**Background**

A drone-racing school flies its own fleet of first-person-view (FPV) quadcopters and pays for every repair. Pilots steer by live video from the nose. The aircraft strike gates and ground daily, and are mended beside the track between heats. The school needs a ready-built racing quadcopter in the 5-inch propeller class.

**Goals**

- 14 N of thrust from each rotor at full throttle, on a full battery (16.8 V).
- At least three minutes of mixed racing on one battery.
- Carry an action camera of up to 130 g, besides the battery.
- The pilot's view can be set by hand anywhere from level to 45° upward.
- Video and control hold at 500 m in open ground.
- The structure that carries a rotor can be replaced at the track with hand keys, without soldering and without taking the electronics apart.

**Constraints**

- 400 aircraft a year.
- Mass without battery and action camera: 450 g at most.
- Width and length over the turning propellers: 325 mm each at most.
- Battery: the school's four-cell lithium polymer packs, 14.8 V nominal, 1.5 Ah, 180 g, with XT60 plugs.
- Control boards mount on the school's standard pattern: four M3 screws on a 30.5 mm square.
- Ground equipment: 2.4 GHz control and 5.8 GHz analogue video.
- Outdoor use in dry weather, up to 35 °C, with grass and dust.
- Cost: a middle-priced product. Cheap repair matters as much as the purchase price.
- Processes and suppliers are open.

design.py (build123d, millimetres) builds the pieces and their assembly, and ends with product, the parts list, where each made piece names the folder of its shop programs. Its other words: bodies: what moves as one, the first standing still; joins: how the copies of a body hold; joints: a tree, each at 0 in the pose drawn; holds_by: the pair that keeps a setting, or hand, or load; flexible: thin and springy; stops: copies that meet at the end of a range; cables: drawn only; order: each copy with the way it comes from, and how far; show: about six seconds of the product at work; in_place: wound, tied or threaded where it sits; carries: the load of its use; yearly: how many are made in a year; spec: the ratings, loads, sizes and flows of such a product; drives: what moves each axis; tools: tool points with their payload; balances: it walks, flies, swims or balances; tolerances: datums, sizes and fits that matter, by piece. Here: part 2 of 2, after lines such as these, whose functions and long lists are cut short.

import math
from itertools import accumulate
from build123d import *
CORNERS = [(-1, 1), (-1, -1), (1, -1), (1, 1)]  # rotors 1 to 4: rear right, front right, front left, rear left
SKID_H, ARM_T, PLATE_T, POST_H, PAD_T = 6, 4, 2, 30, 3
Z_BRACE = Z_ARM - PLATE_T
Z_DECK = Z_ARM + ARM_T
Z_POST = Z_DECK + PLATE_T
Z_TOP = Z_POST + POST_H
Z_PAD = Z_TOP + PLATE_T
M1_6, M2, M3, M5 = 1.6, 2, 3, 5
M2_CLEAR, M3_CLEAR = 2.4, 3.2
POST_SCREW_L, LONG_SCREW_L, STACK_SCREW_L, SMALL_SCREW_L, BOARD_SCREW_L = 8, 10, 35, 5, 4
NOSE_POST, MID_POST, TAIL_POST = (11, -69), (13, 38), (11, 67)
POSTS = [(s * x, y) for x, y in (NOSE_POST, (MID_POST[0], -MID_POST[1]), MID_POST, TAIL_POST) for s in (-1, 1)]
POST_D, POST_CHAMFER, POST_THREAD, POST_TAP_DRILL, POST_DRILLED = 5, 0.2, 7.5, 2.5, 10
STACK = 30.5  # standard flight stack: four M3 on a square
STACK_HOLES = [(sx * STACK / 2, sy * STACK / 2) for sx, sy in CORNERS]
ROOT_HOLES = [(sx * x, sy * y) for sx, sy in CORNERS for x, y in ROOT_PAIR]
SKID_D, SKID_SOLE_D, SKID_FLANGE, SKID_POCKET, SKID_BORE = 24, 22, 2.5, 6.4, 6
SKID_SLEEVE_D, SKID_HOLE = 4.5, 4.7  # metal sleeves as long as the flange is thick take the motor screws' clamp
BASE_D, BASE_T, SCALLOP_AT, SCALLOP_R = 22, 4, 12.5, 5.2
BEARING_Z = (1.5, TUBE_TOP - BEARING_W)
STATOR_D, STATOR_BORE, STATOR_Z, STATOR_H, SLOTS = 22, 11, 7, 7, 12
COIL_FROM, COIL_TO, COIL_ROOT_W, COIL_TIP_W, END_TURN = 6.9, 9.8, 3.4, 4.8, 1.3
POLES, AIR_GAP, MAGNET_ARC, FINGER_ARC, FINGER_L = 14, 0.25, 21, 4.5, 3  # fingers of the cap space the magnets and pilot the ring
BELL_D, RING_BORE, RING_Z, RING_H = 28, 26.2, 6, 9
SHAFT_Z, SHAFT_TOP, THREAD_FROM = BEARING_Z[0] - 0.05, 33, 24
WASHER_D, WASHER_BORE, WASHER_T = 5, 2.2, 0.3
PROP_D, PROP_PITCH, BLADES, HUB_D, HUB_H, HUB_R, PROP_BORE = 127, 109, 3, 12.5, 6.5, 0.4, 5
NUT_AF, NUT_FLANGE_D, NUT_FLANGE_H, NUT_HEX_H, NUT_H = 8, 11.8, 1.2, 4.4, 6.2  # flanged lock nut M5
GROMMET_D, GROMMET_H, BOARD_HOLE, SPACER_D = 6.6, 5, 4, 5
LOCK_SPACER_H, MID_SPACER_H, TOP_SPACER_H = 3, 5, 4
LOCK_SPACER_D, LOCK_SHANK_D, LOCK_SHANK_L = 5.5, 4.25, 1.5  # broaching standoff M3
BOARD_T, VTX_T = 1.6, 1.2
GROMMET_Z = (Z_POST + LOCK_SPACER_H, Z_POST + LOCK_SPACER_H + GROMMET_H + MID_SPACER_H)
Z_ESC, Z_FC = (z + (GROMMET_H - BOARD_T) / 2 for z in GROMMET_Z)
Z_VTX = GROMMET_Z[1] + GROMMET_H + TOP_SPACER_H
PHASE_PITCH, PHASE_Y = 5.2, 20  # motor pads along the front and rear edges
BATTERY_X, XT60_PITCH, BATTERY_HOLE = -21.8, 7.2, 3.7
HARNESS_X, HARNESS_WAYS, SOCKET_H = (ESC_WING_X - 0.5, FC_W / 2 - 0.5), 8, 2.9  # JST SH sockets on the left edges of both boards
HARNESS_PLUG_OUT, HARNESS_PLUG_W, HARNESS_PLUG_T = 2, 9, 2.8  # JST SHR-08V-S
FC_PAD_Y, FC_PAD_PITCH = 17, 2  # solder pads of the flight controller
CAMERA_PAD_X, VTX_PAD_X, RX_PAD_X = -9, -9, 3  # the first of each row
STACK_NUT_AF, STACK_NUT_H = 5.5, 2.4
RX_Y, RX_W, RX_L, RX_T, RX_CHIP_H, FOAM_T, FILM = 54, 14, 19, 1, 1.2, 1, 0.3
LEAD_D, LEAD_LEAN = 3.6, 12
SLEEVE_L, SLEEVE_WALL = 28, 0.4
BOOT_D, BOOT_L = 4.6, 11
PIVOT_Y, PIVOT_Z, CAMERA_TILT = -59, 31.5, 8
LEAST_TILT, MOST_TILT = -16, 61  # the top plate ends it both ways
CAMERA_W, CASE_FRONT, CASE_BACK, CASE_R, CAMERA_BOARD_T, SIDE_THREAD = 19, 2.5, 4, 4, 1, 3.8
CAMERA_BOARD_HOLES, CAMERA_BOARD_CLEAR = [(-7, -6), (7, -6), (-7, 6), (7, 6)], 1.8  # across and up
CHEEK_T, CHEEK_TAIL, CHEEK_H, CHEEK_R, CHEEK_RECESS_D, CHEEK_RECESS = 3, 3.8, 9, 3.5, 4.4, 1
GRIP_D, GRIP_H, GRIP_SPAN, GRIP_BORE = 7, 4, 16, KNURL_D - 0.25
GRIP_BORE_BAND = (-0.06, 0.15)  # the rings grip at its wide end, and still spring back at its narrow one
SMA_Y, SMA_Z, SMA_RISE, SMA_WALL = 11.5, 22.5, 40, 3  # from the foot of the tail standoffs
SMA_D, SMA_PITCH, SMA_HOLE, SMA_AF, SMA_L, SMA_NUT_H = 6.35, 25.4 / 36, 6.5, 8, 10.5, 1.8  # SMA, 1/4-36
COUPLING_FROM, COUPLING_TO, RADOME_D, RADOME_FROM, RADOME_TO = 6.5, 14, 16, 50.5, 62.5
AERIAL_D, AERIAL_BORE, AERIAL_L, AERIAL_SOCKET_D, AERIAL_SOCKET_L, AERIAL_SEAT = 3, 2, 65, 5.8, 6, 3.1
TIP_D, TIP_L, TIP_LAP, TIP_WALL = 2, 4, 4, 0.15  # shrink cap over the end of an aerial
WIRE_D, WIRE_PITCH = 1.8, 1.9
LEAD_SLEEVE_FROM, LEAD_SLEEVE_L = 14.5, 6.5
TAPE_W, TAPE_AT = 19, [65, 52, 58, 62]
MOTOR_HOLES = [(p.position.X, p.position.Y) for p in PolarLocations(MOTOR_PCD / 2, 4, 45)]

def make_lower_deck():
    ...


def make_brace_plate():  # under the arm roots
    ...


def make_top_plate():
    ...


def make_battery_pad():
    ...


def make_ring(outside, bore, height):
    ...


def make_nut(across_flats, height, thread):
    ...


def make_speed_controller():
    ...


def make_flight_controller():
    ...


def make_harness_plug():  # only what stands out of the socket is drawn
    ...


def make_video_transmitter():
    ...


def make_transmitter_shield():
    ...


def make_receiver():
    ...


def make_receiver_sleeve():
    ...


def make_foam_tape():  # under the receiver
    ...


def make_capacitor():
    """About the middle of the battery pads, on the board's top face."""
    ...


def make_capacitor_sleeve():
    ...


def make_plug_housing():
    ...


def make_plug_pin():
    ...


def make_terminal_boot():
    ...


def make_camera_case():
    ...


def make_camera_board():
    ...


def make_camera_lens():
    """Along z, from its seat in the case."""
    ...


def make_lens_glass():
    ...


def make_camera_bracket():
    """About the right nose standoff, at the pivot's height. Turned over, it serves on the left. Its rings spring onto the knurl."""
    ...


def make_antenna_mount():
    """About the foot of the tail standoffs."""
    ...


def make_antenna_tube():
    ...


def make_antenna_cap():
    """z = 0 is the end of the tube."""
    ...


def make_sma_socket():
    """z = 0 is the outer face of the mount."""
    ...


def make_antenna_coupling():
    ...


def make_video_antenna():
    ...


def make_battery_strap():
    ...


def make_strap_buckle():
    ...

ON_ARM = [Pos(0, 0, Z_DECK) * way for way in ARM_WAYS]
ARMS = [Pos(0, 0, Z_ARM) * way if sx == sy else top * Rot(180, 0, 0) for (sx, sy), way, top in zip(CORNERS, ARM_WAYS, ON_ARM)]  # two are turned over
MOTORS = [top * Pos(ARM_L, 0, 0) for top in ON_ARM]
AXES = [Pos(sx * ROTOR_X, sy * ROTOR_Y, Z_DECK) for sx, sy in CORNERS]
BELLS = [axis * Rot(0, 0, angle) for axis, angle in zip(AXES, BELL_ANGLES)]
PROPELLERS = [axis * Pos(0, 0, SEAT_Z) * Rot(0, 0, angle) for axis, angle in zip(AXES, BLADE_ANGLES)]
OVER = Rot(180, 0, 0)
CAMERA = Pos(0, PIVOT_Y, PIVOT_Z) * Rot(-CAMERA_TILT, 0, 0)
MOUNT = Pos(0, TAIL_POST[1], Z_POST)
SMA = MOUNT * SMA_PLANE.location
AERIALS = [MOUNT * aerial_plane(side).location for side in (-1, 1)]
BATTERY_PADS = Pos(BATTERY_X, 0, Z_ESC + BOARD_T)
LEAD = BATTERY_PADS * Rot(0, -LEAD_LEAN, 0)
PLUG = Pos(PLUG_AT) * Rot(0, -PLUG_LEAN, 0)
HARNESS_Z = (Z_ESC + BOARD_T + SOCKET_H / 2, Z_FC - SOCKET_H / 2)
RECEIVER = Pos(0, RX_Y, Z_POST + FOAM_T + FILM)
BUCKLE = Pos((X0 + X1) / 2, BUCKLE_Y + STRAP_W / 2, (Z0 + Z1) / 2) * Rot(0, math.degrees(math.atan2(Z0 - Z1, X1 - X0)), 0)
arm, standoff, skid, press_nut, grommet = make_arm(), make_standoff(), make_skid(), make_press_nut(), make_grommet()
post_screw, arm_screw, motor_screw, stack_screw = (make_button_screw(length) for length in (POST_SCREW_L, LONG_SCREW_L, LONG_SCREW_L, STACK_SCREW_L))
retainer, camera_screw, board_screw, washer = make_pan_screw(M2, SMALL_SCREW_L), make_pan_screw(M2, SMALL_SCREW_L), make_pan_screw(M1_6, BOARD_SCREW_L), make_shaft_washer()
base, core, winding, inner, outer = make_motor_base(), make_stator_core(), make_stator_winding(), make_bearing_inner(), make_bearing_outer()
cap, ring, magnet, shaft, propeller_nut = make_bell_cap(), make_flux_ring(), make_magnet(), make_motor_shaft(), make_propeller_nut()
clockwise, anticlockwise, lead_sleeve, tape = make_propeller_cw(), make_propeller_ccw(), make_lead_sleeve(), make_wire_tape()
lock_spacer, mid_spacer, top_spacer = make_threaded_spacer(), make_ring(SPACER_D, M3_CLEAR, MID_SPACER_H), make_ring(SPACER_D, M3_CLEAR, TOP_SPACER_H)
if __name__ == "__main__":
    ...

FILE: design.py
    stack_nut, bracket, tube, pin = make_nut(STACK_NUT_AF, STACK_NUT_H, M3), make_camera_bracket(), make_antenna_tube(), make_plug_pin()
    harness_plug, skid_sleeve, antenna_cap = make_harness_plug(), make_ring(SKID_SLEEVE_D, M3_CLEAR, SKID_FLANGE), make_antenna_cap()
    assembly = Compound(children=[
        Pos(0, 0, Z_DECK) * make_lower_deck(),  # Lower deck-1
        Pos(0, 0, Z_BRACE) * make_brace_plate(),  # Brace plate-1
        Pos(0, 0, Z_TOP) * make_top_plate(),  # Top plate-1
        *[place * arm for place in ARMS],  # Arm
        *[Pos(x, y, Z_POST) * press_nut for x, y in ROOT_HOLES],  # Press nut
        *[Pos(x, y, Z_BRACE) * OVER * arm_screw for x, y in ROOT_HOLES],  # Arm screw
        *[Pos(x, y, Z_POST) * standoff for x, y in POSTS],  # Standoff
        *[place * post_screw for place in [Pos(x, y, Z_DECK) * OVER for x, y in POSTS] + [Pos(x, y, Z_PAD) for x, y in POSTS]],  # Standoff screw
        Pos(0, 0, Z_PAD) * make_battery_pad(),  # Battery pad-1
        make_battery_strap(),  # Battery strap-1
        BUCKLE * make_strap_buckle(),  # Strap buckle-1
        *[place * Pos(0, 0, -ARM_T) * OVER * skid for place in MOTORS],  # Skid
        *[place * Pos(x, y, -ARM_T) * OVER * skid_sleeve for place in MOTORS for x, y in MOTOR_HOLES],  # Skid sleeve
        *[place * Pos(x, y, -ARM_T - SKID_FLANGE) * OVER * motor_screw for place in MOTORS for x, y in MOTOR_HOLES],  # Motor screw
        *[place * base for place in MOTORS],  # Motor base
        *[place * core for place in MOTORS],  # Stator core
        *[place * winding for place in MOTORS],  # Stator winding
        *[place * Pos(0, 0, z) * outer for place in AXES for z in BEARING_Z],  # Bearing outer ring
        *[place * Pos(0, 0, z) * inner for place in AXES for z in BEARING_Z],  # Bearing inner ring
        *[place * shaft for place in BELLS],  # Motor shaft
        *[place * cap for place in BELLS],  # Bell cap
        *[place * Pos(0, 0, RING_Z) * ring for place in BELLS],  # Flux ring
        *[place * Pos(0, 0, STATOR_Z) * Rot(0, 0, 360 * k / POLES) * magnet for place in BELLS for k in range(POLES)],  # Magnet
        *[place * Pos(0, 0, SHAFT_Z - WASHER_T) * washer for place in BELLS],  # Shaft washer
        *[place * Pos(0, 0, SHAFT_Z - WASHER_T) * OVER * retainer for place in BELLS],  # Shaft screw
        *[place * clockwise for place in PROPELLERS[0::2]],  # Propeller CW
        *[place * anticlockwise for place in PROPELLERS[1::2]],  # Propeller CCW
        *[place * Pos(0, 0, HUB_H) * propeller_nut for place in PROPELLERS],  # Propeller nut
        *[place * Pos(-LEAD_SLEEVE_FROM - LEAD_SLEEVE_L, 0, 0) * lead_sleeve for place in MOTORS],  # Lead sleeve
        *[place * Pos(at, 0, 0) * tape for place, at in zip(ON_ARM, TAPE_AT)],  # Wire tape
        *[Pos(x, y, Z_BRACE) * OVER * stack_screw for x, y in STACK_HOLES],  # Stack screw
        *[Pos(x, y, Z_POST) * lock_spacer for x, y in STACK_HOLES],  # Threaded spacer
        *[Pos(x, y, z) * grommet for z in GROMMET_Z for x, y in STACK_HOLES],  # Grommet
        Pos(0, 0, Z_ESC) * make_speed_controller(),  # Speed controller-1
        *[Pos(x, y, GROMMET_Z[0] + GROMMET_H) * mid_spacer for x, y in STACK_HOLES],  # Middle spacer
        Pos(0, 0, Z_FC) * make_flight_controller(),  # Flight controller-1
        *[Pos(x, 0, z) * harness_plug for x, z in zip(HARNESS_X, HARNESS_Z)],  # Harness plug
        *[Pos(x, y, GROMMET_Z[1] + GROMMET_H) * top_spacer for x, y in STACK_HOLES],  # Top spacer
        Pos(0, 0, Z_VTX) * make_video_transmitter(),  # Video transmitter-1
        Pos(0, 0, Z_VTX + VTX_T) * make_transmitter_shield(),  # Transmitter shield-1
        *[Pos(x, y, Z_VTX + VTX_T) * stack_nut for x, y in STACK_HOLES],  # Stack nut
        Pos(0, RX_Y, Z_POST) * make_foam_tape(),  # Foam tape-1
        RECEIVER * make_receiver(),  # Receiver-1
        RECEIVER * make_receiver_sleeve(),  # Receiver sleeve-1
        BATTERY_PADS * make_capacitor(),  # Capacitor-1
        LEAD * make_capacitor_sleeve(),  # Capacitor sleeve-1
        PLUG * make_plug_housing(),  # Battery plug-1
        *[PLUG * Pos(0, side * XT60_PITCH / 2, 0) * pin for side in (-1, 1)],  # Plug pin
        PLUG * Pos(0, -XT60_PITCH / 2, -BOOT_L) * make_terminal_boot(),  # Plus boot-1
        PLUG * Pos(0, XT60_PITCH / 2, -BOOT_L) * make_terminal_boot(),  # Minus boot-1
        *[Pos(side * NOSE_POST[0], NOSE_POST[1], PIVOT_Z) * Rot(0, 90 + 90 * side, 0) * bracket for side in (-1, 1)],  # Camera bracket
        CAMERA * make_camera_case(),  # Camera case-1
        CAMERA * make_camera_board(),  # Camera board-1
        *[CAMERA * Pos(x, CASE_BACK + CAMERA_BOARD_T, z) * Rot(-90, 0, 0) * board_screw for x, z in CAMERA_BOARD_HOLES],  # Board screw
        CAMERA * Rot(90, 0, 0) * make_camera_lens(),  # Camera lens-1
        CAMERA * Rot(90, 0, 0) * make_lens_glass(),  # Lens glass-1
        *[CAMERA * Pos(side * (CAMERA_W / 2 + CHEEK_T - CHEEK_RECESS), 0, 0) * Rot(0, side * 90, 0) * camera_screw for side in (-1, 1)],  # Camera screw
        MOUNT * make_antenna_mount(),  # Antenna mount-1
        *[place * tube for place in AERIALS],  # Antenna tube
        *[place * Pos(0, 0, AERIAL_L) * antenna_cap for place in AERIALS],  # Antenna cap
        SMA * make_sma_socket(),  # SMA socket-1
        SMA * make_nut(SMA_AF, SMA_NUT_H, SMA_D),  # SMA nut-1
        SMA * make_antenna_coupling(),  # Antenna coupling-1
        SMA * make_video_antenna(),  # Video antenna-1
    ])


# ======== Product

def copies(name, first, last=None):
    return [f"{name}-{k}" for k in (range(1, first + 1) if last is None else range(first, last + 1))]


def spot(place, *local):
    return [round(v, 2) for v in (place * Pos(*local)).position]


def heading(place, *local):
    return [round(v, 3) for v in (place * Pos(*local)).position - place.position]


def cable(d, colour, points):
    """points: (place, way), with the body in front where it isn't the frame."""
    return {"d": d, "finish": colour, "through": [[p[0] if len(p) == 3 else "frame", list(p[-2]), list(p[-1])] for p in points]}


def thread(male, d, pitch, start, end):
    return {"male": male, "d": d, "pitch": pitch, "from": list(start), "to": list(end)}


def motor_lead(n, k):
    """Phase k of motor n, from the winding along the arm to its pad."""
    sx, sy = CORNERS[n]
    lane, high, inward = sx * sy * (k - 1) * WIRE_PITCH, WIRE_PITCH / 2 + FILM, heading(ON_ARM[n], -1, 0, 0)
    quarter = lambda x, y, z: (sx * x, sy * y, z)
    pad = (2.5 - k) * PHASE_PITCH
    return cable(WIRE_D, "black rubber", [
        (spot(MOTORS[n], -COIL_FROM - 1.5, lane, STATOR_Z - END_TURN - 0.6), heading(MOTORS[n], -1, 0, -1.3)),
        (spot(MOTORS[n], -LEAD_SLEEVE_FROM - 1, lane, high), inward),
        (spot(MOTORS[n], -LEAD_SLEEVE_FROM - LEAD_SLEEVE_L, lane, high), inward),
        (spot(ON_ARM[n], TAPE_AT[n] + TAPE_W, lane, high - 0.2), inward),
        (spot(ON_ARM[n], TAPE_AT[n], lane, high - 0.2), inward),
        (quarter(30, 29.5 + 2.2 * k, Z_POST + 0.8), quarter(-1, -0.35, 0.3)),
        (quarter(pad + 7 + k, PHASE_Y + 8 + 1.6 * k, Z_ESC + 1), quarter(-1, -0.2, 0.4)),
        (quarter(pad, PHASE_Y, Z_ESC + BOARD_T + WIRE_D / 2), quarter(0, -1, 0))])


def battery_lead(side, colour):
    y = side * XT60_PITCH / 2
    return cable(LEAD_D, colour, [
        (spot(LEAD, 0, y, 0.4), heading(LEAD, 0, 0, 1)), (spot(LEAD, 0, y, SLEEVE_L), heading(LEAD, 0, 0, 1)),
        (spot(PLUG, 0, y, -BOOT_L), heading(PLUG, 0, 0, 1)), (spot(PLUG, 0, y, 0), heading(PLUG, 0, 0, 1))])


def harness_wire(k, colour):
    (x, back), y, (low, high) = (at + HARNESS_PLUG_OUT for at in HARNESS_X), k - (HARNESS_WAYS - 1) / 2, HARNESS_Z
    return cable(0.7, colour, [
        ((x, y, low), (1, 0, 0)), ((x + 1, y, low), (1, 0, 0)), ((x + 1 + (high - low) / 2, y, (low + high) / 2), (0, 0, 1)),
        ((x + 1, y, high), (-1, 0, 0)), ((back, y, high), (-1, 0, 0))])


Z_FC_WIRE = Z_FC + BOARD_T + 0.5


def camera_wire(k, colour):
    x = CAMERA_PAD_X + k * FC_PAD_PITCH
    return cable(1, colour, [
        ((x, -FC_PAD_Y, Z_FC_WIRE), (0, -1, 0)), ((x, -25, 25), (0, -0.6, -1)), ((x + 1, -33, 19), (0.2, -1, 0)), ((x + 3.5, -41, 25), (0.3, -0.3, 1)),
        ("camera", spot(CAMERA, 1.25 * (k - 1), CASE_BACK + CAMERA_BOARD_T + 3, 3), heading(CAMERA, 0, -1, 0))])


def transmitter_wire(k, colour):
    x, high = VTX_PAD_X + k * FC_PAD_PITCH, Z_VTX - 1.2
    return cable(0.7, colour, [
        ((x, FC_PAD_Y, Z_FC_WIRE - 0.15), (0, 1, 0)), ((x, 21, Z_FC_WIRE - 0.8), (0, 1, -0.1)), ((x, 24, (Z_FC_WIRE + high) / 2), (0, 0, 1)),
        ((x, 21, high + 0.5), (0, -1, 0)), ((x, STACK / 2 + 2, high), (0, -1, 0))])


def receiver_wire(k, colour):
    x = RX_PAD_X + k * FC_PAD_PITCH
    return cable(1, colour, [
        ((x, FC_PAD_Y, Z_FC_WIRE), (0, 1, 0)), ((x - 3, 32, 23), (-0.3, 1, -1)), (spot(RECEIVER, (k - 1) * FC_PAD_PITCH, -RX_L / 2 - 1, RX_T + 0.6), (0, 1, 0)),
        (spot(RECEIVER, (k - 1) * FC_PAD_PITCH, -RX_L / 2 + 1.5, RX_T + 0.55), (0, 1, 0))])


def aerial(side, place):
    way = heading(place, 0, 0, 1)
    return cable(1.1, "black plastic", [
        (spot(RECEIVER, side * 4.5, RX_L / 2 - 0.9, RX_T + 0.6), (0, 1, 0)), ((side * 4.5, TAIL_POST[1] + 1, Z_POST + 9), (0, 0, 1)),
        (spot(place, 0, 0, -AERIAL_SOCKET_L + 1), way), (spot(place, 0, 0, 0), way), (spot(place, 0, 0, AERIAL_L), way), (spot(place, 0, 0, AERIAL_L + TIP_L - 0.5), way)])


ROTORS = ["rear right rotor", "front right rotor", "front left rotor", "rear left rotor"]
PROPELLER_COPIES = ["Propeller CW-1", "Propeller CCW-1", "Propeller CW-2", "Propeller CCW-2"]
SPIN = [-1, 1, -1, 1]
CAMERA_PARTS = ["Camera case-1", "Camera board-1", "Camera lens-1", "Lens glass-1"]
ABOVE, BELOW = [0, 0, 1], [0, 0, -1]
magnets = lambda n: copies("Magnet", POLES * (n - 1) + 1, POLES * n)
put = lambda names, way, travel: {"put": [names] if isinstance(names, str) else names, "from": way, "travel": travel}


def bell(n):
    return [f"{part}-{n}" for part in ("Motor shaft", "Bell cap", "Flux ring", "Shaft washer", "Shaft screw")] + magnets(n) + copies("Bearing inner ring", 2 * n - 1, 2 * n)


def motor_steps(n):
    stator = [f"{part}-{n}" for part in ("Motor base", "Stator core", "Stator winding")] + copies("Bearing outer ring", 2 * n - 1, 2 * n)
    return [put(stator + bell(n), ABOVE, 20), put(f"Skid-{n}", BELOW, 10), *[put(copies(part, 4 * n - 3, 4 * n), BELOW, 15) for part in ("Skid sleeve", "Motor screw")]]


PLATE = {"material": "aluminium 6061-T6", "finish": "black anodised"}
BLUE_PRINT = {"material": "PA12", "finish": "#1668d8 plastic"}
MOTOR = "brushless racing motor 2207, 2450 KV, 16.8 V, 40 A, balanced, M5 shaft, with three 20 AWG leads"  # 33 g in all
PROPELLER = {"material": "PC", "finish": "#77736f plastic", "grams": 3.8}  # smoke-tinted and half clear
CAMERA_UNIT = "FPV micro camera 19 mm, 600 TVL, 5 V 0.5 W, M12 lens 2.1 mm, brass M2 inserts in its sides"
TRANSMITTER = "video transmitter 5.8 GHz, 25 to 600 mW, 7 to 26 V 3 W, 30.5 mm mount"
RECEIVER_UNIT = "diversity radio receiver 2.4 GHz, 5 V 0.2 W, SBUS, in clear shrink sleeve"
PLUG_UNIT = "battery plug XT60 male, 60 A, with shrink boots"
STRAP = "hook-and-loop battery strap 20 x 250 with steel buckle"
ANTENNA = "circularly polarised antenna 5.8 GHz, SMA"

product = {
    "name": "5-inch FPV racing quadcopter",
    "yearly": 400,
    "pieces": {
        "Lower deck": {"folder": "lower_deck", **PLATE},
        "Brace plate": {"folder": "brace_plate", **PLATE},
        "Top plate": {"folder": "top_plate", **PLATE},
        "Standoff": {"folder": "standoff", "material": "aluminium 6061-T6", "finish": "#12a5e6 anodised aluminium",
                     "threads": [thread(False, M3, 0.5, (0, 0, 0), (0, 0, POST_THREAD)), thread(False, M3, 0.5, (0, 0, POST_H), (0, 0, POST_H - POST_THREAD))]},
        "Battery pad": {"folder": "battery_pad", "material": "rubber", "finish": "black rubber"},
        "Skid": {"folder": "skid", "material": "PA12", "finish": "black plastic"},
        "Camera bracket": {"folder": "camera_bracket", **BLUE_PRINT},
        "Antenna mount": {"folder": "antenna_mount", **BLUE_PRINT},
        "Antenna tube": {"folder": "antenna_tube", "material": "PA6", "finish": "black plastic"},
        "Speed controller": {"folder": "speed_controller", "material": "FR4", "finish": "black plastic"},
        "Flight controller": {"folder": "flight_controller", "material": "FR4", "finish": "black plastic"},
        # At 55 GPa, full thrust lifts an arm's end 0.6, and it rings at 110 Hz with its motor
        "Arm": {"bought": "spare arm for a 5-inch quadcopter frame, woven carbon laminate, 4 thick", "material": "carbon fibre", "finish": "#1d1d1f plastic", "grams": 15.5},
        "Propeller CW": {"bought": "propeller 5 x 4.3 x 3, clockwise, bore 5", **PROPELLER},
        "Propeller CCW": {"bought": "propeller 5 x 4.3 x 3, anticlockwise, bore 5", **PROPELLER},
        "Motor base": {"bought": MOTOR, "material": "aluminium", "finish": "black anodised", "grams": 3,
                       "threads": [thread(False, M3, 0.5, (x, y, 0), (x, y, BASE_T)) for x, y in MOTOR_HOLES]},
        "Stator core": {"bought": MOTOR, "material": "electrical steel", "finish": "#3f5a3c paint", "grams": 7},
        "Stator winding": {"bought": MOTOR, "material": "copper", "finish": "copper", "grams": 6.9},
        "Bearing outer ring": {"bought": MOTOR, "material": "steel", "finish": "stainless steel", "grams": 0.6},
        "Bearing inner ring": {"bought": MOTOR, "material": "steel", "finish": "stainless steel", "grams": 0.2},
        "Bell cap": {"bought": MOTOR, "material": "aluminium", "finish": "black anodised", "grams": 2.5},
        "Flux ring": {"bought": MOTOR, "material": "steel", "finish": "black paint", "grams": 4.4},
        "Magnet": {"bought": MOTOR, "material": "neodymium", "finish": "nickel", "grams": 0.38},
        "Motor shaft": {"bought": MOTOR, "material": "titanium Ti-6Al-4V", "finish": "chrome", "grams": 2,
                        "threads": [thread(True, M5, 0.8, (0, 0, THREAD_FROM), (0, 0, SHAFT_TOP))]},
        "Shaft washer": {"bought": MOTOR, "material": "steel", "finish": "stainless steel", "grams": 0.04},
        "Shaft screw": {"bought": MOTOR, "material": "steel", "finish": "stainless steel", "grams": 0.24},
        "Board screw": {"bought": "ISO7045 M1.6x4"},  # they come fitted in the camera
        "Camera screw": {"bought": "ISO7045 M2x5", "finish": "blackened steel"},
        "Propeller nut": {"bought": "low flanged nylon-insert lock nut M5, 8 across flats, 6.2 high", "material": "steel", "finish": "blackened steel", "grams": 1.7,
                          "threads": [thread(False, M5, 0.8, (0, 0, 0), (0, 0, NUT_H))]},
        "Press nut": {"bought": "CLINCH M3"},  # the deck's aluminium flows into its undercut and teeth
        "Arm screw": {"bought": "ISO7380 M3x10", "finish": "blackened steel"},
        "Motor screw": {"bought": "ISO7380 M3x10", "finish": "blackened steel"},
        "Skid sleeve": {"bought": "round spacer M3 x 2.5, bore 3.2, outside 4.5, aluminium", "material": "aluminium", "finish": "aluminium", "grams": 0.05},
        "Standoff screw": {"bought": "ISO7380 M3x8", "finish": "blackened steel"},
        "Stack screw": {"bought": "ISO7380 M3x35", "finish": "blackened steel"},
        "Stack nut": {"bought": "ISO4032 M3", "finish": "blackened steel"},
        "Threaded spacer": {"bought": "round broaching spacer M3 x 3, knurled shank for a 4.2 hole, tinned steel", "material": "steel", "finish": "zinc steel", "grams": 0.45,
                            "threads": [thread(False, M3, 0.5, (0, 0, -LOCK_SHANK_L), (0, 0, LOCK_SPACER_H))]},
        "Middle spacer": {"bought": "round spacer M3 x 5, bore 3.2, outside 5, nylon", "material": "PA6", "finish": "white plastic", "grams": 0.07},
        "Top spacer": {"bought": "round spacer M3 x 4, bore 3.2, outside 5, nylon", "material": "PA6", "finish": "white plastic", "grams": 0.05},
        "Grommet": {"bought": "anti-vibration grommet M3 for a 4 mm hole, 5.5 high, fitted at 5", "material": "silicone", "finish": "#eadb2c rubber", "grams": 0.12},
        "Harness plug": {"bought": "JST SH plug, 8 ways, 1 A, on the stack harness", "material": "PA6", "finish": "white plastic", "grams": 0.08},
        "Video transmitter": {"bought": TRANSMITTER, "material": "FR4", "finish": "black plastic", "grams": 5.5},
        "Transmitter shield": {"bought": TRANSMITTER, "material": "steel", "finish": "nickel", "grams": 1.5},
        "Receiver": {"bought": RECEIVER_UNIT, "material": "FR4", "finish": "#c9ced2 plastic", "grams": 1.5},
        "Receiver sleeve": {"bought": RECEIVER_UNIT, "material": "PVC", "finish": "clear", "grams": 0.2},
        "Foam tape": {"bought": "double-sided foam tape 12 x 17 x 1", "material": "foam", "finish": "grey rubber", "grams": 0.1},
        "Capacitor": {"bought": "low-ESR electrolytic capacitor 470 uF 35 V, 10 x 16", "material": "aluminium", "finish": "black plastic", "grams": 2.2},
        "Capacitor sleeve": {"bought": "heat-shrink tube 19 / 9.5, 26 long", "material": "polyolefin", "finish": "black rubber", "grams": 0.6},
        "Battery plug": {"bought": PLUG_UNIT, "material": "PA6", "finish": "black plastic", "grams": 1.3},
        "Plug pin": {"bought": PLUG_UNIT, "material": "brass", "finish": "gold", "grams": 1.1},
        "Plus boot": {"bought": PLUG_UNIT, "material": "polyolefin", "finish": "#e0433a rubber", "grams": 0.1},
        "Minus boot": {"bought": PLUG_UNIT, "material": "polyolefin", "finish": "black rubber", "grams": 0.1},
        "Camera case": {"bought": CAMERA_UNIT, "material": "ABS", "finish": "#1a5fd0 plastic", "grams": 1.6,
                        "threads": [thread(False, M2, 0.4, (s * CAMERA_W / 2, 0, 0), (s * (CAMERA_W / 2 - SIDE_THREAD), 0, 0)) for s in (-1, 1)]
                        + [thread(False, M1_6, 0.35, (x, CASE_BACK, z), (x, CASE_BACK - BOARD_SCREW_L, z)) for x, z in CAMERA_BOARD_HOLES]},
        "Camera board": {"bought": CAMERA_UNIT, "material": "FR4", "finish": "#cfc8b4 plastic", "grams": 1.5},
        "Camera lens": {"bought": CAMERA_UNIT, "material": "aluminium", "finish": "black plastic", "grams": 2.2},
        "Lens glass": {"bought": CAMERA_UNIT, "material": "glass", "finish": "#0c1610 plastic", "grams": 0.3},
        "SMA socket": {"bought": "SMA bulkhead socket on an RG178 pigtail", "material": "brass", "finish": "gold", "grams": 2.8,
                       "threads": [thread(True, SMA_D, SMA_PITCH, (0, 0, -SMA_WALL), (0, 0, SMA_L))]},
        "SMA nut": {"bought": "thin nut 1/4-36 for SMA", "material": "brass", "finish": "gold", "grams": 0.4,
                    "threads": [thread(False, SMA_D, SMA_PITCH, (0, 0, 0), (0, 0, SMA_NUT_H))]},
        "Antenna coupling": {"bought": ANTENNA, "material": "brass", "finish": "gold", "grams": 2.2,
                             "threads": [thread(False, SMA_D, SMA_PITCH, (0, 0, COUPLING_FROM), (0, 0, SMA_L))]},
        "Video antenna": {"bought": ANTENNA, "material": "ABS", "finish": "black plastic", "grams": 5},
        "Antenna cap": {"bought": "adhesive-lined heat-shrink end cap 4 / 2, 8 long", "material": "polyolefin", "finish": "black rubber", "grams": 0.02},
        "Lead sleeve": {"bought": "heat-shrink tube 6.4 / 3.2, 6.5 long", "material": "polyolefin", "finish": "black rubber", "grams": 0.05},
        "Wire tape": {"bought": "insulating tape 19 mm, two turns", "material": "PVC", "finish": "#242426 plastic", "grams": 0.35, "flexible": True},
        "Battery strap": {"bought": STRAP, "material": "fabric", "finish": "black fabric", "grams": 4.5},
        "Strap buckle": {"bought": STRAP, "material": "steel", "finish": "chrome", "grams": 1.5},
    },
    "bodies": {
        "frame": ["Lower deck-1"],
        **{name: [*bell(n), PROPELLER_COPIES[n - 1], f"Propeller nut-{n}"] for n, name in enumerate(ROTORS, 1)},
        "camera": CAMERA_PARTS + copies("Board screw", 4) + copies("Camera screw", 2),
    },

    "joins": [
        *[[nut, "Lower deck-1", "press"] for nut in copies("Press nut", 8) + copies("Threaded spacer", 4)],
        *[[f"Wire tape-{n}", f"Arm-{n}", "glue"] for n in range(1, 5)],  # self-adhesive, like the pad and the foam tape
        *[[f"Camera bracket-{n}", f"Standoff-{n}", "press"] for n in (1, 2)],
        *[[tube, "Antenna mount-1", "glue"] for tube in copies("Antenna tube", 2)],
        *[[f"Antenna cap-{n}", f"Antenna tube-{n}", "glue"] for n in (1, 2)],
        ["Battery pad-1", "Top plate-1", "glue"],
        ["Foam tape-1", "Lower deck-1", "glue"],
        ["Receiver sleeve-1", "Foam tape-1", "glue"],
        ["Capacitor-1", "Speed controller-1", "solder"],
        ["Battery strap-1", "Top plate-1", "tie"],  # looped round the plate, through its buckle, and closed by its own hooks
        # Removable thread lock, which a key undoes
        *[[f"Motor screw-{k}", f"Motor base-{(k + 3) // 4}", "glue"] for k in range(1, 17)],
        *[[f"Arm screw-{k}", f"Press nut-{k}", "glue"] for k in range(1, 9)],
        *[[f"Standoff screw-{k}", f"Standoff-{(k - 1) % 8 + 1}", "glue"] for k in range(1, 17)],
        *[[f"{nut}-{n}", f"Stack screw-{n}", "glue"] for nut in ("Threaded spacer", "Stack nut") for n in range(1, 5)],
        *[[screw, "Camera case-1", "glue"] for screw in copies("Camera screw", 2)],
    ],
    "joints": [
        *[{"name": name, "type": "hinge", "on": "frame", "moves": name, "at": spot(axis, 0, 0, STATOR_Z + STATOR_H / 2), "axis": ABOVE} for name, axis in zip(ROTORS, AXES)],
        {"name": "camera tilt", "type": "hinge", "on": "frame", "moves": "camera", "at": [0, PIVOT_Y, PIVOT_Z], "axis": [-1, 0, 0],
         "range": [LEAST_TILT - CAMERA_TILT, MOST_TILT - CAMERA_TILT], "holds_by": ["Camera bracket-1", "Camera case-1"]},
    ],
    "stops": [
        {"joint": "camera tilt", "at": LEAST_TILT - CAMERA_TILT, "between": ["Camera board-1", "Top plate-1"]},
        {"joint": "camera tilt", "at": MOST_TILT - CAMERA_TILT, "between": ["Camera lens-1", "Top plate-1"]},
    ],
    # 2450 rpm/V gives 3.9 mN m/A: 0.10 N m at 26 A and 0.15 N m at 39 A. The propeller takes that at 30,000 rpm and lifts 14 N; hovering takes 0.015 N m.
    "drives": [{"joint": name, "by": [f"Stator core-{n}", magnets(n)[0]], "rated": 0.1, "peak": 0.15, "speed": 180000} for n, name in enumerate(ROTORS, 1)],
    "tools": [{"on": "Top plate-1", "at": [0, -MID_POST[1], Z_PAD], "payload_kg": 0.13}],  # an action camera, strapped on by its user
    "carries": [{"on": ["Battery pad-1"], "newtons": 18}],  # a battery of 180 g at full thrust
    "balances": True,
    "tolerances": {"Camera bracket": {"features": [{"at": [0, 0, end * (GRIP_SPAN - GRIP_H) / 2], "d": GRIP_BORE, "size": list(GRIP_BORE_BAND)} for end in (-1, 1)]}},
    # Rails and wiring
    #   Battery, 14.8 V (16.8 V full), through the XT60 plug and two 12 AWG leads to the speed controller, with the capacitor across its pads, 24 ceramics at the bridges and a suppressor.
    #   In the propellers' wash the board carries 104 A (four motors at rated torque) without limit and 160 A for seconds. The plug bears 60 A without limit and 180 A in bursts; 104 A empties a 1.5 Ah pack in 50 s.
    #   Motors 1 to 4, 26 A rated and 40 A peak each: a three-phase bridge on the speed controller and three 20 AWG leads. Back-EMF gives the rotor's place: no encoder, no brake.
    #   Battery, 1 A, through the eight-wire harness to the flight controller; the harness also carries the four throttle signals and the current signal; one wire is spare.
    #   Video transmitter: battery, 0.2 A, with video and control, on four wires; its output goes by the pigtail to the SMA socket.
    #   5 V, 2 A, from the flight controller's converter: camera 0.1 A (three wires) and receiver 0.05 A (three wires, two aerials).
    #   10 V, 0.1 A, from a regulator on the speed controller: the four gate drivers.
    #   3.3 V, 0.3 A, from a regulator on each board: processors and gyro.
    #   USB, 5 V, for set-up: it feeds the flight controller's 3.3 V regulator through a diode, and a TVS array at the socket guards the data pair.
    #   Stop: the disarm command or loss of signal turns all four bridges off; pulling the plug isolates. There is no switch or fuse; the flight controller watches the battery's volts and current.
    "cables": [
        *[motor_lead(n, k) for n in range(4) for k in range(3)],
        battery_lead(-1, "#e23a20 rubber"), battery_lead(1, "black rubber"),
        *[harness_wire(k, f"{colour} plastic") for k, colour in enumerate(("red", "black", "white", "white", "white", "white", "yellow", "blue"))],
        *[camera_wire(k, f"{colour} plastic") for k, colour in enumerate(("red", "yellow", "black"))],
        *[transmitter_wire(k, f"{colour} plastic") for k, colour in enumerate(("red", "black", "yellow", "white"))],
        *[receiver_wire(k, f"{colour} plastic") for k, colour in enumerate(("red", "black", "white"))],
        *[aerial(side, place) for side, place in zip((-1, 1), AERIALS)],
        cable(1.8, "#a8774f plastic", [
            ((0, STACK / 2 + 2.5, Z_VTX + VTX_T + 1.6), (0, 1, 0)), ((0, 40, 32), (0, 1, -0.45)), ((0, 60, 25), (0, 1, 0)), (spot(SMA, 0, 0, -SMA_WALL - 6), heading(SMA, 0, 0, 1))]),
    ],
    "order": [
        {"put": ["Lower deck-1"]},
        put(copies("Press nut", 8), ABOVE, 10),
        put(copies("Threaded spacer", 4), ABOVE, 10),
        *[put(arm, BELOW, 10) for arm in copies("Arm", 4)],
        put("Brace plate-1", BELOW, 10),
        put(copies("Arm screw", 8), BELOW, 15),
        put(copies("Standoff", 8), ABOVE, 10),
        put(copies("Standoff screw", 8), BELOW, 15),
        put(copies("Stack screw", 4), BELOW, 40),
        *[step for n in range(1, 5) for step in motor_steps(n)],
        put(copies("Lead sleeve", 4), ABOVE, 3) | {"in_place": "threaded"},
        {"group": "speed controller", "steps": [
            {"put": ["Speed controller-1"]}, put(copies("Grommet", 4), ABOVE, 8), put("Capacitor-1", ABOVE, 10),
            {"put": ["Capacitor sleeve-1"], "from": heading(LEAD, 0, 0, 1), "travel": 25}]},  # slid on wide and then shrunk
        put("@speed controller", ABOVE, 30),
        put(["Battery plug-1", *copies("Plug pin", 2), "Plus boot-1", "Minus boot-1"], ABOVE, 20),
        put(copies("Middle spacer", 4), ABOVE, 25),
        {"group": "flight controller", "steps": [{"put": ["Flight controller-1"]}, put(copies("Grommet", 5, 8), ABOVE, 8)]},
        put("@flight controller", ABOVE, 25),
        put(copies("Harness plug", 2), [1, 0, 0], 6),
        put(copies("Top spacer", 4), ABOVE, 15),
        put(["Video transmitter-1", "Transmitter shield-1"], ABOVE, 15),
        put(copies("Stack nut", 4), ABOVE, 10),
        put("Foam tape-1", ABOVE, 35),
        put(["Receiver-1", "Receiver sleeve-1"], ABOVE, 35),
        {"group": "camera", "steps": [
            {"put": CAMERA_PARTS}, put(copies("Board screw", 4), heading(CAMERA, 0, 1, 0), 8),
            *[put(f"Camera {part}-{n}", [side, 0, 0], 10) for n, side in ((1, -1), (2, 1)) for part in ("bracket", "screw")]]},
        put("@camera", ABOVE, 25),
        {"group": "tail", "steps": [
            {"put": ["Antenna mount-1"]}, put("SMA socket-1", heading(SMA, 0, 0, -1), 20), put("SMA nut-1", heading(SMA, 0, 0, 1), 15),
            *[put(f"Antenna tube-{n}", heading(place, 0, 0, 1), 12) for n, place in enumerate(AERIALS, 1)]]},
        put("@tail", ABOVE, 35),
        *[put(f"Antenna cap-{n}", heading(place, 0, 0, 1), 10) for n, place in enumerate(AERIALS, 1)],
        {"put": copies("Wire tape", 4), "in_place": "wound"},
        put("Top plate-1", ABOVE, 10),
        put(copies("Standoff screw", 9, 16), ABOVE, 12),
        put("Battery pad-1", ABOVE, 10),
        put("Strap buckle-1", ABOVE, 30),  # it comes sewn to the strap
        {"put": ["Battery strap-1"], "in_place": "threaded"},
        put(["Antenna coupling-1", "Video antenna-1"], heading(SMA, 0, 0, 1), 10),
        put(PROPELLER_COPIES, ABOVE, 20),
        put(copies("Propeller nut", 4), ABOVE, 12),
    ],
    "show": [
        {"move": {"camera tilt": 37}, "seconds": 1},  # set by hand
        {"move": {name: 720 * way for name, way in zip(ROTORS, SPIN)}, "seconds": 1.5},
        {"move": {name: 3600 * way for name, way in zip(ROTORS, SPIN)}, "seconds": 3, "steady": True},
        {"move": {"camera tilt": 0}, "seconds": 0.7},
    ],
    "spec": {
        "grams": 350,
        "volts": 16.8,
        "loads": [{"on": base, "newtons": 14, "way": ABOVE} for base in copies("Motor base", 4)],  # full thrust
        "mates": [["Lower deck-1", "holes 30.5"]],
    },
}
